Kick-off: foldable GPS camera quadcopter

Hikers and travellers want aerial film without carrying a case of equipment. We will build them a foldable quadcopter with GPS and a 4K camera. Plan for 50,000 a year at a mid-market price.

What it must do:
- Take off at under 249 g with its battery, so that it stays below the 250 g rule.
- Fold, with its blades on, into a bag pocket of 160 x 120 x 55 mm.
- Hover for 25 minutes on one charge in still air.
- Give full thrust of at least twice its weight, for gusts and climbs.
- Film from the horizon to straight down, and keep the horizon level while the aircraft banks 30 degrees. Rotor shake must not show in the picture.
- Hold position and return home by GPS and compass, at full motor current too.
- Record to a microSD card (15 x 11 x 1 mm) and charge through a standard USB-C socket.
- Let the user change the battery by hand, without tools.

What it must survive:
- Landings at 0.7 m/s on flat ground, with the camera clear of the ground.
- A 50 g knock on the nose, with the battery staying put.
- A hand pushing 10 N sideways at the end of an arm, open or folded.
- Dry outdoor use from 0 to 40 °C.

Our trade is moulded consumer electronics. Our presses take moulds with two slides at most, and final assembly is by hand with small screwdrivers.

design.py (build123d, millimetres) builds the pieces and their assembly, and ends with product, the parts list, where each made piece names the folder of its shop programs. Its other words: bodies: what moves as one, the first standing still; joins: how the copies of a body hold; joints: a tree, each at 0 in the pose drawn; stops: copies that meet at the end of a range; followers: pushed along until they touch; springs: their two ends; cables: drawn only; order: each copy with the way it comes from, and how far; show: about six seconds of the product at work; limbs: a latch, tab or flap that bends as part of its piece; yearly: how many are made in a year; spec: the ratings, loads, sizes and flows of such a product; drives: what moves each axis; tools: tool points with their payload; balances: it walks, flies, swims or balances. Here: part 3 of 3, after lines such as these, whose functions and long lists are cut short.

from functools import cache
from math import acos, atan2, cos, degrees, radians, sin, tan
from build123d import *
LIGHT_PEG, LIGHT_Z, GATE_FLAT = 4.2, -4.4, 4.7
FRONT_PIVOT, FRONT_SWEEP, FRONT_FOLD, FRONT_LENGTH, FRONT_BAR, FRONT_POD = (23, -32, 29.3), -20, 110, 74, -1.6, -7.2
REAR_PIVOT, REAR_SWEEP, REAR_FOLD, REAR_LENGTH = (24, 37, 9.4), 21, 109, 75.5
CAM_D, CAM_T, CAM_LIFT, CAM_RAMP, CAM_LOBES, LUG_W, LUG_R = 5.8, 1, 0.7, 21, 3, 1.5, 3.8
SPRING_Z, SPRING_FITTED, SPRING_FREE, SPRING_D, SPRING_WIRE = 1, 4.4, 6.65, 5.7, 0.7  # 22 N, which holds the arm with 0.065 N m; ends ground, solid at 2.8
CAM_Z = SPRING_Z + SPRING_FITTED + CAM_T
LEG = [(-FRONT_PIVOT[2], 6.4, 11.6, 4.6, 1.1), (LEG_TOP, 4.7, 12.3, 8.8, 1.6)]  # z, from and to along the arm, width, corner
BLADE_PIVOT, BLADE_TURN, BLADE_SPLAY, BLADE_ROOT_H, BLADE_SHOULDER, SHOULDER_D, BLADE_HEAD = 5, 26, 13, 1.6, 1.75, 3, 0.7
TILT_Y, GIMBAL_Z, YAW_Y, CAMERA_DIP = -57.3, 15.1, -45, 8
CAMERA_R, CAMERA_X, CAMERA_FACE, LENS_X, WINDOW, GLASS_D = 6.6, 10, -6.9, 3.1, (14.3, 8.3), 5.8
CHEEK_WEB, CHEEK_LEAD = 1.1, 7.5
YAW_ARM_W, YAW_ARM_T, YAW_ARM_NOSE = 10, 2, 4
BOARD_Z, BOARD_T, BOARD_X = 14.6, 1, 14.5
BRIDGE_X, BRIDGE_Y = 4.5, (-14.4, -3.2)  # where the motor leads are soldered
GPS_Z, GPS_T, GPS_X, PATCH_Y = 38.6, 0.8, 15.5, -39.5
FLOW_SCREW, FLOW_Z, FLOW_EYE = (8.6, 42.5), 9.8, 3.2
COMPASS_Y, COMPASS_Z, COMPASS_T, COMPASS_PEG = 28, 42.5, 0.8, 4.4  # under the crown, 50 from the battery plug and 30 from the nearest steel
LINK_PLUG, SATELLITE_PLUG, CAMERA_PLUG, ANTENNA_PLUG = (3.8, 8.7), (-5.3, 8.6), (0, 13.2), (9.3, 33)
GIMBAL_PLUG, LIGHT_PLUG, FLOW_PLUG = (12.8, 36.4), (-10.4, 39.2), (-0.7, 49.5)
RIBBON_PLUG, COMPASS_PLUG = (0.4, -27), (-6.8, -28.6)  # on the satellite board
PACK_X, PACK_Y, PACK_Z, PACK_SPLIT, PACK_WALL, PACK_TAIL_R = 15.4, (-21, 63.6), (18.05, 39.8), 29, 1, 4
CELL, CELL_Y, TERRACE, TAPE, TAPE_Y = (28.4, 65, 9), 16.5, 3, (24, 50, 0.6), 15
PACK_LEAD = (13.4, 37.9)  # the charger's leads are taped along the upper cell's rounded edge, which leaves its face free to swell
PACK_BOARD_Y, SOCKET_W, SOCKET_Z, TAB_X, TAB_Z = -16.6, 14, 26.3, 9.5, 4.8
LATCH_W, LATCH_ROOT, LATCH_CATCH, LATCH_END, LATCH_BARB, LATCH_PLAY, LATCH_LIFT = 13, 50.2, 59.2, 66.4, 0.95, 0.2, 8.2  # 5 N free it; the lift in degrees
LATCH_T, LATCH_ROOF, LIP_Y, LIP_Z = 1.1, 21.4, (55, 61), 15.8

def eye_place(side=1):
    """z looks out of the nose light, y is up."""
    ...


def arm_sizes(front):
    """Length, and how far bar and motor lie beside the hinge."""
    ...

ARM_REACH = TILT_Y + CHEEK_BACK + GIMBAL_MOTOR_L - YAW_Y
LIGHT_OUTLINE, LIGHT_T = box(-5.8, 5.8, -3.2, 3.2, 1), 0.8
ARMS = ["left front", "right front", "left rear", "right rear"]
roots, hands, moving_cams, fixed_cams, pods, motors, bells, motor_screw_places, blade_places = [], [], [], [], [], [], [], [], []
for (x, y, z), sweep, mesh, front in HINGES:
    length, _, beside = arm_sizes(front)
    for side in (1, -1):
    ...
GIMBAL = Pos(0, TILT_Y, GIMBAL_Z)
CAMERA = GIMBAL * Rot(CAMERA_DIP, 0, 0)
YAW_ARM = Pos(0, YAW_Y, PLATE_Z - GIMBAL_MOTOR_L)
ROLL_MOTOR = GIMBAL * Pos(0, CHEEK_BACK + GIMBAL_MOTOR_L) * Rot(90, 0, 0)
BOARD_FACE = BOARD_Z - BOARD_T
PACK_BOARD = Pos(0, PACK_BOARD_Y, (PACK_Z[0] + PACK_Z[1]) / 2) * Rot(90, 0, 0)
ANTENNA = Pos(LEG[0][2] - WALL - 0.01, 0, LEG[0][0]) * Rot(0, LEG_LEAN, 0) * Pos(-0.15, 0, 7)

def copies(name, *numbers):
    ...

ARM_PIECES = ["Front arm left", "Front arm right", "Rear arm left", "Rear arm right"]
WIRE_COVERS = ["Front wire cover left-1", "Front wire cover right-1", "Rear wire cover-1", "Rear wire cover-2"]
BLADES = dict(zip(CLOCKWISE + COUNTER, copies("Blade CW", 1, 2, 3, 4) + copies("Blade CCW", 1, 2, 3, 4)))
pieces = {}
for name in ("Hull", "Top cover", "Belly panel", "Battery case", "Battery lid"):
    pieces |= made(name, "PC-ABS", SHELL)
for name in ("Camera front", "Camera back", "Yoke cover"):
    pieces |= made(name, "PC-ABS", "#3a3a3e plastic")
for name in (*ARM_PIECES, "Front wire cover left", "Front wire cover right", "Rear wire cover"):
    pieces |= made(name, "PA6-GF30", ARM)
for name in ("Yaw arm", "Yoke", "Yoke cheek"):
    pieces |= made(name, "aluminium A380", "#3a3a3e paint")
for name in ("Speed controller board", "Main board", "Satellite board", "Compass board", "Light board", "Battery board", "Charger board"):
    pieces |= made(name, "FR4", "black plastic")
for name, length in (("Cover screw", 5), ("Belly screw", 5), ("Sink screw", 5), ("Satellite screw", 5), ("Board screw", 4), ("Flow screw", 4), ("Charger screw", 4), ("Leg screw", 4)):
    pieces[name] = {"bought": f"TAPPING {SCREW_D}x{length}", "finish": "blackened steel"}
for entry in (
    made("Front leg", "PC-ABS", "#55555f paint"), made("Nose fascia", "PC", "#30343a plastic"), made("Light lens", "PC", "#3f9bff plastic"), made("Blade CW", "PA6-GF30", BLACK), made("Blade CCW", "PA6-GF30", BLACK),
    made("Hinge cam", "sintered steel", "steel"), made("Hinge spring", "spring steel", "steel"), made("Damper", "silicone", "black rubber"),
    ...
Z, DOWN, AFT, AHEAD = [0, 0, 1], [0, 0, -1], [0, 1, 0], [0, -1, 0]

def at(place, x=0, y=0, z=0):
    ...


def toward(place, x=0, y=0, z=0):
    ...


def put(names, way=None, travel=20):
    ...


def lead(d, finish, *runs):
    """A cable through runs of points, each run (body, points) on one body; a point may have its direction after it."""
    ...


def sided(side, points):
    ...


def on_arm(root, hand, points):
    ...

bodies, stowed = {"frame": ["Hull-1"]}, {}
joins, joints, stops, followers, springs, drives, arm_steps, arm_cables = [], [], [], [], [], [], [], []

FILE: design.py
for k, name in enumerate(ARMS):
    n, front, side, root = k + 1, k < 2, 1 - 2 * (k % 2), roots[k]
    arm_copy, motor_screw_copies = f"{ARM_PIECES[k]}-1", copies("Motor screw", 3 * k + 1, 3 * k + 2, 3 * k + 3)
    motor_copies = [f"Motor base-{n}", f"Motor stator-{n}", *copies("Motor bearing", 2 * k + 1, 2 * k + 2)]
    bodies[f"{name} arm"] = [arm_copy, WIRE_COVERS[k], f"Hinge pin-{n}", f"Hinge clip-{n}", f"Hinge spring-{n}", *motor_copies, *motor_screw_copies] + ([f"Front leg-{n}", f"Leg screw-{n}", f"Antenna-{n}"] if front else [])
    bodies[f"{name} cam"] = [f"Hinge cam-{n}"]
    bodies[f"{name} rotor"] = [f"Motor bell-{n}", *copies("Blade screw", 2 * k + 1, 2 * k + 2)]
    joins += [[WIRE_COVERS[k], arm_copy, "weld"], [arm_copy, f"Hinge pin-{n}", "overmould"]] + ([[f"Antenna-{n}", f"Front leg-{n}", "glue"]] if front else [])
    # An arm folds with both blades laid along it, and the rear arm folds first. The blades are free: spinning throws them out.
    hand, fold = hands[k], FRONT_FOLD if front else REAR_FOLD
    across_arm = 90 - side * (90 - (FRONT_SWEEP if front else REAR_SWEEP)) + 90 + hand * BLADE_SPLAY - BLADE_TURN
    stowed[name] = {f"{name} spin": across_arm, f"{name} blade 1 pivot": 90, f"{name} blade 2 pivot": -90}
    joints += [{"name": f"{name} fold", "type": "hinge", "on": "frame", "moves": f"{name} arm", "at": at(root), "axis": [0, 0, hand], "range": [0, fold],
                "after": stowed[name], "lifted": True, "holds_by": copies("Hinge cam", n, n + 4)},
               {"name": f"{name} cam lift", "type": "slide", "on": f"{name} arm", "moves": f"{name} cam", "at": at(root, z=CAM_Z), "axis": Z, "range": [-CAM_LIFT, 0.1]},
               {"name": f"{name} spin", "type": "hinge", "on": f"{name} arm", "moves": f"{name} rotor", "at": at(bells[k]), "axis": Z}]
    stops += [{"joint": f"{name} fold", "at": end, "between": [arm_copy, "Hull-1"]} for end in (0, fold)]
    followers.append({"joint": f"{name} cam lift", "between": copies("Hinge cam", n, n + 4), "toward": 1})
    springs.append({"copy": f"Hinge spring-{n}", "from": [f"{name} arm", at(root, z=SPRING_Z)], "to": [f"{name} cam", at(root, z=SPRING_Z + SPRING_FITTED)]})
    drives.append({"joint": f"{name} spin", "by": [f"Motor base-{n}", f"Motor bell-{n}"], "rated": 0.008, "peak": 0.015, "speed": 84000})
    for b in (2 * k, 2 * k + 1):
        blade = f"{name} blade {b % 2 + 1}"
        bodies[blade] = [BLADES[b]]
        joints.append({"name": f"{blade} pivot", "type": "hinge", "on": f"{name} rotor", "moves": blade, "at": at(blade_places[b]), "axis": Z, "range": [-135, 135], "holds_by": "load"})
    steps = [put(f"Hinge pin-{n}"), put(arm_copy, Z, 12)]  # they come from the mould as one
    if front:  # the antenna's plug doesn't pass the pod's window: its strip is threaded down through it, and then stuck in the leg
        steps += [{"group": f"{name} leg", "steps": [put(f"Front leg-{n}"), put(f"Antenna-{n}", toward(pods[k] * ANTENNA, z=1), 32)]}, put(f"@{name} leg", DOWN), put(f"Leg screw-{n}", Z, 12)]
    steps += [put(WIRE_COVERS[k], Z, 8), put([*motor_copies, f"Motor bell-{n}"], Z), put(motor_screw_copies, DOWN, 10),
              put(f"Hinge spring-{n}", Z, 12), put(f"Hinge cam-{n}", Z, 8), put(f"Hinge cam-{n + 4}", Z, 8), put(f"Hinge clip-{n}", toward(root, x=-1), 6)]
    arm_steps.append({"group": f"{name} arm", "steps": steps})
    # Leads enter an arm by the window beside its root. Open, they lie round the root's groove; folded, they leave it, and the 10 mm that come free
    # bow out in the hull, where 27 mm hang loose behind each hinge, so that no bend is tighter than 5 mm.
    length, bar, beside = arm_sizes(front)
    if front:
        inside = [(BRIDGE_X, BRIDGE_Y[0], BOARD_FACE), (5.2, -15.4, 11.2), (7.8, -19.4, 9.6), (9.4, -23.4, 12.4), (9.45, -24.2, 17.4), (9.5, -24.2, 25), (11, -24.6, 30), (15, -25.6, 31.8, 1, -0.05, 0)]
        course = [(6.4, 2, 2.4, 0.75, -0.66, 0), (8.8, -0.9, 2.3), (14, bar, 2.3, 1, 0, 0), (length - 14, bar, 2.3, 1, 0, 0), (length - 8, bar - 0.6, 2.5), (length - 3.6, beside + 4.2, 4.2)]
        to_hinge = [(*ANTENNA_PLUG, BOARD_FACE), (10.4, 31.8, 11.2), (11.2, 28, 10.2), (11.2, 8, 10.2), (10.4, -16, 9.6), (9.4, -24, 10), (9.4, -26.2, 14), (9.4, -26.2, 25), (11, -26.2, 31.2), (15, -26.4, 33, 1, 0.02, 0)]
        coax = [(6.2, 2, 3.7, 0.75, -0.66, 0), (9, 0, 3.7), (12, bar + 1.4, 3.7), (16, bar + 1.4, 3.7), (length - 18, bar + 1.4, 3.5), (length - 12, bar + 1.2, 3), (length - 5, beside + 4.4, 1.7), (length - 0.5, beside + 1.4, 1.6), (length + 3.4, beside + 1.5, 2.3)]
        down = [(length + 7.6, beside + 2.2, 2.2), (length + 10, beside + 1.8, 0), (length + 10.5, beside, -3.2)]
        arm_cables.append(lead(0.8, "grey rubber", ("frame", sided(side, to_hinge)), (f"{name} arm", on_arm(root, hand, coax + down))))
    else:
        inside = [(BRIDGE_X, BRIDGE_Y[1], BOARD_FACE), (6, -2.4, 11.2), (11.4, 2.6, 8.6), (13.6, 12, 8.6), (12.8, 22, 8.8), (13, 28.4, 9.6), (16, 31.2, 11.6, 0.97, 0.12, 0.15)]
        course = [(6.6, 3.2, 2.9, 0.72, -0.69, 0), (10, 0.7, 2.6), (15, 0, 2.3, 1, 0, 0), (length - 12, 0, 2.3, 1, 0, 0), (length - 5.4, 0, 4.2)]
    arm_cables.append(lead(1.5, "black rubber", ("frame", sided(side, inside)), (f"{name} arm", on_arm(root, hand, course))))

folds = [joint for joint in joints if joint["name"].endswith("fold")]
for k in (0, 1):
    folds[k]["after"] = stowed[ARMS[k + 2]] | {folds[k + 2]["name"]: REAR_FOLD} | stowed[ARMS[k]]
bodies |= {
    "yaw": ["Yaw rotor-1", "Yaw arm-1", "Roll stator-1", *copies("Yaw arm screw", 1, 2, 3, 4), *copies("Yaw arm bush", 1, 2)],
    "roll": ["Roll rotor-1", "Yoke-1", *copies("Lead bush", 2, 3, 4), "Tilt stator-1", "Tilt pivot-1", "Pivot liner-1", "Tilt bearing inner-1", *copies("Yoke cheek", 1, 2), *copies("Yoke cover", 1, 2), *copies("Cheek screw", 1, 2, 3, 4), *copies("Gimbal screw", 3, 4, 5, 6)],
    "camera": ["Camera front-1", "Camera back-1", "Camera module-1", "Camera window-1", "Tilt rotor-1", "Tilt bearing outer-1", *copies("Camera screw", 1, 2)],
    "battery": ["Battery case-1", "Battery lid-1", "Battery board-1", "Battery socket-1", "Cell tape-1", "Cell insulator-1", *copies("Cell", 1, 2),
                "Charger board-1", "USB socket-2", "Power key-1", "Light pipe-1", *copies("Charger screw", 1, 2)]}
# The gimbal's ranges are its controller's. Without power, yaw and roll come to rest against bay and yaw arm, and the tilt against the yoke's lugs and toe, before a lead can wind up.
joints += [
    {"name": "gimbal yaw", "type": "hinge", "on": "frame", "moves": "yaw", "at": at(YAW_ARM), "axis": Z, "range": [-20, 20]},
    {"name": "gimbal roll", "type": "hinge", "on": "yaw", "moves": "roll", "at": at(ROLL_MOTOR, z=2), "axis": AFT, "range": [-35, 35]},
    {"name": "gimbal tilt", "type": "hinge", "on": "roll", "moves": "camera", "at": at(GIMBAL), "axis": [1, 0, 0], "range": [-20 - CAMERA_DIP, 95 - CAMERA_DIP]},
    {"name": "battery slide", "type": "slide", "on": "frame", "moves": "battery", "at": [0, CELL_Y, PACK_SPLIT], "axis": AFT, "range": [0, 82], "comes_out": True,
     "after": {"latch": LATCH_LIFT}, "holds_by": ["Battery case-1", "Hull-1"]}]
stops.append({"joint": "battery slide", "at": 0, "between": ["Battery case-1", "Hull-1"]})
drives += [{"joint": f"gimbal {axis}", "by": [f"{axis.title()} stator-1", f"{axis.title()} rotor-1"], "rated": rated, "peak": peak, "speed": 100}
           for axis, rated, peak in (("yaw", 0.0025, 0.0045), ("roll", 0.0025, 0.0045), ("tilt", 0.002, 0.004))]  # the peak at 0.3 A
joins += [[part, "Main board-1", "solder"] for part in ("Video processor-1", "Radio module-1", "USB socket-1", "Card holder-1")]
joins += [[part, "Charger board-1", "solder"] for part in ("USB socket-2", "Power key-1")] + [[cell, "Battery board-1", "solder"] for cell in copies("Cell", 1, 2)]
joins += [["Light pipe-1", "Charger board-1", "glue"], ["Compass board-1", "Top cover-1", "glue"]]
joins += [["Battery plug-1", "Speed controller board-1", "solder"], ["Battery socket-1", "Battery board-1", "solder"], ["Patch antenna-1", "Satellite board-1", "solder"], ["Thermal pad-1", "Heat sink-1", "glue"],
          ["Light board-1", "Light lens-1", "glue"], ["Light board-2", "Light lens-2", "glue"], ["Battery lid-1", "Battery case-1", "weld"], ["Cell tape-1", "Battery case-1", "glue"], ["Cell-1", "Cell tape-1", "glue"], ["Cell-2", "Cell-1", "glue"],
          ["Cell insulator-1", "Cell-1", "glue"],
          ["Camera window-1", "Camera front-1", "glue"], ["Camera module-1", "Camera front-1", "glue"], ["Tilt pivot-1", "Yoke cheek-1", "glue"], ["Belly panel-1", "Hull-1", "snap"],
          ["Tilt rotor-1", "Camera back-1", "glue"], ["Tilt bearing outer-1", "Camera back-1", "glue"]]
bushed = zip(copies("Lead bush", 1, 2, 3, 4) + copies("Yaw arm bush", 1, 2) + ["Pivot liner-1"], ["Damper plate-1", "Yoke-1", *copies("Yoke cheek", 1, 2), "Yaw arm-1", "Yaw arm-1", "Tilt pivot-1"])
joins += [[bush, part, "glue"] for bush, part in bushed]  # the looms are fixed in the damper plate's bush only, and slide in the others

LEFT, RIGHT, BEHIND = [1, 0, 0], [-1, 0, 0], toward(CAMERA, y=1)
order = [
    put("Hull-1"),
    {"group": "damper plate", "steps": [put("Damper plate-1"), put(copies("Damper", 1, 3), LEFT, 6), put(copies("Damper", 2, 4), RIGHT, 6)]},
    put("@damper plate", Z),  # each damper is drawn home by its tail, from the bay, and the tail is cut off at the head
    # The camera loom's plug is threaded through each piece as it is added; the motor loom is threaded by its bare ends, and soldered to the motors' pads.
    {"group": "gimbal", "steps": [
        put("Yaw arm-1"), put("Yaw arm bush-1", DOWN, 22), put("Yaw arm bush-2", AFT, 4), put(["Yaw stator-1", "Yaw rotor-1"], Z, 8), put(copies("Yaw arm screw", 1, 2), DOWN, 22),
        put(["Roll stator-1", "Roll rotor-1"], AHEAD, 15), put(copies("Yaw arm screw", 3, 4), AFT, 8), put("Yoke-1", AHEAD, 15), put("Lead bush-2", AHEAD, 8), put(copies("Gimbal screw", 3, 4), AHEAD, 10),
        {"group": "camera", "steps": [put("Camera front-1"), put("Camera window-1", toward(CAMERA, y=-1), 5), put("Camera module-1", BEHIND, 12), put(["Tilt stator-1", "Tilt rotor-1"], BEHIND, 12),
                                      put(["Tilt bearing inner-1", "Tilt bearing outer-1"], BEHIND, 10), put("Camera back-1", BEHIND, 12), put(copies("Camera screw", 1, 2), BEHIND, 12),
                                      put("Yoke cheek-2", RIGHT, 8), put("Lead bush-4", RIGHT, 5), put(copies("Gimbal screw", 5, 6), RIGHT, 8),
                                      {"group": "left cheek", "steps": [put("Yoke cheek-1"), put(["Tilt pivot-1", "Lead bush-3"], LEFT, 8), put("Pivot liner-1", LEFT, 6)]}, put("@left cheek", LEFT, 8)]},
        put("@camera", AHEAD, 25), put("Yoke cover-1", LEFT, 5), put("Yoke cover-2", RIGHT, 5), put(copies("Cheek screw", 1, 2), LEFT, 10), put(copies("Cheek screw", 3, 4), RIGHT, 10)]},
    {"put": ["@gimbal"], "path": [[0, -3, 0], [0, 0, -36]]}, put(copies("Gimbal screw", 1, 2), Z, 10),
    put("Lead bush-1", Z, 4),  # round the looms, once the camera loom's plug has passed the plate
    *(step for n, side in ((1, 1), (2, -1)) for step in ({"group": f"light {n}", "steps": [put(f"Light lens-{n}"), put(f"Light board-{n}", toward(eye_place(side), z=-1), 5)]}, put(f"@light {n}", Z))),
    # An arm goes in open, and stands by itself on its pin's lower end
    put("Nose fascia-1", Z), arm_steps[0], put(f"@{ARMS[0]} arm", Z, 45), arm_steps[1], put(f"@{ARMS[1]} arm", Z, 45),
    {"group": "top cover", "steps": [put("Top cover-1"), {"group": "satellite", "steps": [put("Satellite board-1"), put("Patch antenna-1", Z, 6), put(copies("Grommet", 1, 2, 3, 4), Z, 5),
                                                                                         put(copies("Grommet sleeve", 1, 2, 3, 4), DOWN, 5)]},
                                     put("@satellite", DOWN), put(copies("Satellite screw", 1, 2, 3, 4), DOWN, 12), put("Compass board-1", DOWN, 8)]},
    put("@top cover", Z), put(copies("Cover screw", 1, 2, 3, 4), DOWN, 40),
    arm_steps[2], put(f"@{ARMS[2]} arm", DOWN), arm_steps[3], put(f"@{ARMS[3]} arm", DOWN),
    # All leads now hang through the deck, beside the boards. They are soldered and plugged from below, after the boards and before the heat sink.
    {"group": "speed controller", "steps": [put("Speed controller board-1"), put("Battery plug-1", Z)]}, put("@speed controller", DOWN, 30), put(copies("Board screw", 1, 2, 3, 4), DOWN, 12),
    {"group": "main board", "steps": [put("Main board-1"), put(["Video processor-1", "Radio module-1", "USB socket-1"], DOWN, 8), put("Card holder-1", DOWN, 8)]}, put("@main board", DOWN), put("Board screw-5", DOWN, 12),
    {"group": "heat sink", "steps": [put("Heat sink-1"), put("Thermal pad-1", Z, 5)]}, put("@heat sink", DOWN), put(copies("Sink screw", 1, 2, 3, 4), DOWN, 12),
    {"group": "belly", "steps": [put("Belly panel-1"), put("Flow module-1", Z, 10), put(copies("Flow screw", 1, 2), Z, 10)]}, put("@belly", DOWN), put(copies("Belly screw", 1, 2), DOWN, 12),
    put(list(BLADES.values()), Z, 8), put(copies("Blade screw", *range(1, 9)), Z, 10),
    # The tabs are soldered on the bench, with the board lying ahead of the stack, and fold as it is stood up; cells and board go into the case as one.
    {"group": "battery", "steps": [
        put("Battery case-1"), put("Cell tape-1", Z),
        {"group": "cells", "steps": [put("Cell-1"), put("Cell-2", Z), put("Cell insulator-1", AHEAD, 6), put("Battery board-1", AHEAD, 10), put("Battery socket-1", AHEAD, 6)]}, put("@cells", Z, 25),
        {"group": "charger", "steps": [put("Charger board-1"), put(["USB socket-2", "Power key-1", "Light pipe-1"], Z, 6)]}, put("@charger", Z, 10), put(copies("Charger screw", 1, 2), Z, 10),
        put("Battery lid-1", Z)]},
    put("@battery", AFT, 90)]

# Supply rails
#   Two cells in series, 7.6 V (8.7 V full): the upper one lies turned over, and the battery board links their middle tabs. It has the 20 A fuse, protection, balancing and the main switch.
#   The charger board in the pack's tail (2 A fuse, five leads) charges them from USB-C at 1 A, shows their state on four lights, and works the main switch from the power key.
#   VBAT, 18 A peak: main switch, blade plug, speed controller board. Holding the key cuts it, and with it every drive, whatever the flight controller does; off, the pack draws 25 microamps.
#   VBAT on the main board, 1.5 A peak: through a 2 A fuse on the speed controller board and six leads of 28 AWG. It feeds the gimbal drivers, the nose lights and the converter.
#   +3V3, 2 A: step-down converter on the main board, for flight controller, radio module, sensors, camera and satellite board. The aircraft's USB socket carries data only.
#   +1V2 (2 A), +1V35 and +1V8: from +3V3, for the video processor's core, memory and camera port.
# Loads
#   Rotor motors, 4.3 A peak each: a controller and three half bridges each on the speed controller board, three leads of 26 AWG soldered to its underside.
#   No brake; position from back EMF against a star point, and a rotor that gives none is switched off as jammed.
#   Gimbal motors, 0.3 A each, and their Hall sensors: three drivers on the main board, a loom of seven fine wires for each.
#   Camera: a loom of 15 micro-coaxial leads, through the yaw and roll motors and the tilt pivot. The looms have a slack turn beside the yaw arm.
#   Nose lights, satellite board, flow module and both antennas: plugs on the main board's underside. Compass: a plug on the satellite board.
# Each bundle of leads is one round cable; the satellite board's ribbon, 4.2 wide, is drawn by its two edges
cx, cy = CAMERA_PLUG
gx, gy = GIMBAL_PLUG


def to_plate(x):
    """Under the speed controller board, up between battery plug and bulkhead, and over the damper plate."""
    return [(x, -4, 9.4), (x, -22, 9.4), (x, -26.2, 11.6), (x, -26.7, 16), (x, -26.7, 30), (x, -28.6, 34.6), (x * 0.7, -33, 36.7), (0, YAW_Y + 3.4, 37.2), (0, YAW_Y + 0.7, 36.6), (0, YAW_Y, 35)]


back = YAW_Y + ARM_REACH + YAW_ARM_T
to_roll = [(0, YAW_Y, 27.5), (1, YAW_Y + 0.3, 25.4), (4.8, YAW_Y + 1.6, 24), (6.8, back - 1, 23), (5.6, back + 2.4, 20.6), (1.8, back + 3.4, GIMBAL_Z + 1.6), (0, back + 0.8, GIMBAL_Z), (0, back - 2, GIMBAL_Z)]


def to_cheek(side):
    return [at(GIMBAL, side * x, y, z) for x, y, z in ((0, 11, 0), (0.9, 8.8, 0), (4, 8.2, 0), (10, CHEEK_LEAD + 0.2, 0), (11.9, CHEEK_LEAD - 0.2, 0), (12.55, 5.6, 0), (12.6, 2.2, 0), (12.1, 0.5, 0), (10.4, 0, 0))]


from_camera_plug = [(cx, cy, BOARD_FACE), (-1, cy - 1.6, 12.5), (-1.6, 6, 12.4), (-2.2, 2, 10.6), *to_plate(-3.6)]
from_gimbal_plug = [(gx, gy, BOARD_FACE), (gx, gy - 2, 11.6), (12, 30, 9.4), (11.2, 26, 8.2), (11.2, 8, 8.2), (7, 1, 8.2), *to_plate(3.6)]
to_roof = [(*SATELLITE_PLUG, BOARD_FACE), (SATELLITE_PLUG[0], 5.6, 12.8), (-3, 0, 11), (0, -8, 10.6), (0, -23, 10.6), (0, -26.3, 12.4), (0, -26.6, 16), (0, -26.4, 30), (0, -23.4, 36), (0, -24.6, 37.9), (*RIBBON_PLUG, GPS_Z)]
to_nose = [(11.8, -8, 8), (10.6, -19, 8.4), (9.8, -22, 12), (9.5, -22.3, 17.4), (9.8, -22.3, 26), (12, -22.8, 34), (16, -28, 34.6), (17.2, -40, 33.6), (17.4, -54, 33.6), (15.6, -61.5, 34)]
from_light_plug = [(*LIGHT_PLUG, BOARD_FACE), (-12, 36.6, 11.6), (-12, 31, 9.4), (-11, 26, 8), (-11, 6, 7.8)]
beside_cell = [(2.4, -15.5, 37), (7.5, -15.2, 37.9, 1, 0.15, 0.1), (11.4, -13, 38.2, 0.8, 1, 0), *((PACK_LEAD[0], y, PACK_LEAD[1], 0, 1, 0) for y in (-7, 43)), (11.6, 49, 38.2, -0.6, 1, 0), (7, 52.4, 37), (3, 52.4, 33.4)]
LOOM, WIRES = "black rubber", "red rubber"
cables = arm_cables + [
    lead(0.9, LOOM, ("frame", from_camera_plug), ("yaw", to_roll), ("roll", to_cheek(1)), ("camera", [at(CAMERA, 8.4), at(CAMERA, LENS_X + 3.7)])),  # camera
    lead(0.75, LOOM, ("frame", from_gimbal_plug), ("yaw", to_roll), ("roll", to_cheek(-1))),  # tilt motor
    lead(0.75, LOOM, ("frame", from_gimbal_plug), ("yaw", to_roll)),  # roll motor
    lead(0.75, LOOM, ("frame", from_gimbal_plug)),  # yaw motor
    *(lead(0.3, "#b8741a plastic", ("frame", [(x + beside, y, z) for x, y, z in to_roof])) for beside in (-1.9, 1.9)),  # satellite board: the two edges of its ribbon
    lead(0.8, WIRES, ("frame", [(*COMPASS_PLUG, GPS_Z), (-6.6, -26, 36.8), (-6, -22.6, 38), (-5, -21.6, 41.4), (-3, -16, 43.2, 0.1, 1, 0), (0, 16, 43.2, 0, 1, 0), (0, COMPASS_Y - 6, 42.2), (0, COMPASS_Y - 2.8, COMPASS_Z)])),  # compass
    *(lead(0.6, WIRES, ("frame", [*from_light_plug, *([(0, 1, 7.4)] if s > 0 else []), *sided(s, to_nose), at(eye_place(s), z=LIGHT_Z - LIGHT_T)])) for s in (1, -1)),  # nose lights
    lead(0.8, WIRES, ("frame", [(2, 2.6, BOARD_Z), (2.4, 3.6, 15.6), (3, 4.75, 14.6), (3.4, 4.9, 13.2), (3.7, 6.4, 12.6), (*LINK_PLUG, BOARD_FACE)])),  # supply and signals between the two boards
    lead(0.6, WIRES, ("frame", [(*FLOW_PLUG, BOARD_FACE), (0.6, 51, 11.4), (7, 52, 10.4), (13, 47, 10), (14.6, 40, 9.4), (12, 34, 9.6), (10, 34, 11), (7.6, 35.6, FLOW_Z + 0.8)])),  # flow module: its loop lets the belly panel lie aside
    lead(0.9, WIRES, ("battery", [at(PACK_BOARD, 0, 7.6), *beside_cell, (2, 51.8, PACK_SPLIT)]))]  # battery board to charger board

# A rotor gives 0.6 N at 9,400 rpm for 8.5 W, and 1.35 N at 14,000 rpm for 0.014 N m; its two blades then pull against each other with 50 N.
loads = [{"joint": "left front fold", "newtons": 10}, {"joint": "left rear fold", "newtons": 10},  # a hand against the stops
         {"on": "Battery case-1", "newtons": 45, "way": AHEAD, "at": [0, PACK_Y[1], SOCKET_Z]},  # a knock of 50 g
         {"on": "Front leg-1", "newtons": 8, "way": Z, "at": at(pods[0], 9, 0, LEG[0][0])},  # a landing at 0.7 m/s; in a harder one the skids touch down
         {"on": "Motor base-3", "newtons": 1.35, "way": Z, "at": at(motors[2])}]
spin = {f"{name} spin": 1800 * way for name, way in zip(ARMS, (-1, 1, 1, -1))}
product = {
    "name": "Folding GPS camera quadcopter", "yearly": 50000, "balances": True, "pieces": pieces, "bodies": bodies, "joins": joins, "joints": joints, "stops": stops,
    "followers": followers, "springs": springs, "drives": drives, "cables": cables, "order": order,
    "limbs": [{"name": "latch", "of": "Battery case-1", "box": [[-LATCH_W / 2 - 0.5, LATCH_ROOT + 0.5, LIP_Z], [LATCH_W / 2 + 0.5, LATCH_END + 1, PACK_Z[0] + LATCH_T + 0.4]],
               "at": [0, LATCH_ROOT, PACK_Z[0] + LATCH_T / 2], "axis": [1, 0, 0], "range": [0, LATCH_LIFT]}],
    "tools": [{"on": "Camera front-1", "at": at(CAMERA, LENS_X, CAMERA_FACE), "payload_kg": 0}],
    "show": [{"move": spin | {"gimbal tilt": 80}, "seconds": 1.5, "steady": True},
             {"move": {j: 2 * a for j, a in spin.items()} | {"gimbal tilt": 0, "gimbal yaw": 20, "gimbal roll": 25}, "seconds": 1.5, "steady": True},
             {"move": {j: 3 * a for j, a in spin.items()} | {"gimbal yaw": -20, "gimbal roll": -25}, "seconds": 1.5, "steady": True},
             {"move": {f"gimbal {axis}": 0 for axis in ("yaw", "roll")} | {j: 3 * spin.get(j, 0) + a for name in ARMS for j, a in stowed[name].items()}, "seconds": 0.7},
             {"move": {fold["name"]: REAR_FOLD for fold in folds[2:]}, "seconds": 0.8}, {"move": {fold["name"]: FRONT_FOLD for fold in folds[:2]}, "seconds": 0.8}],
    "spec": {"grams": 246, "volts": 7.6, "watts": 38, "run_hours": 0.42, "loads": loads}}
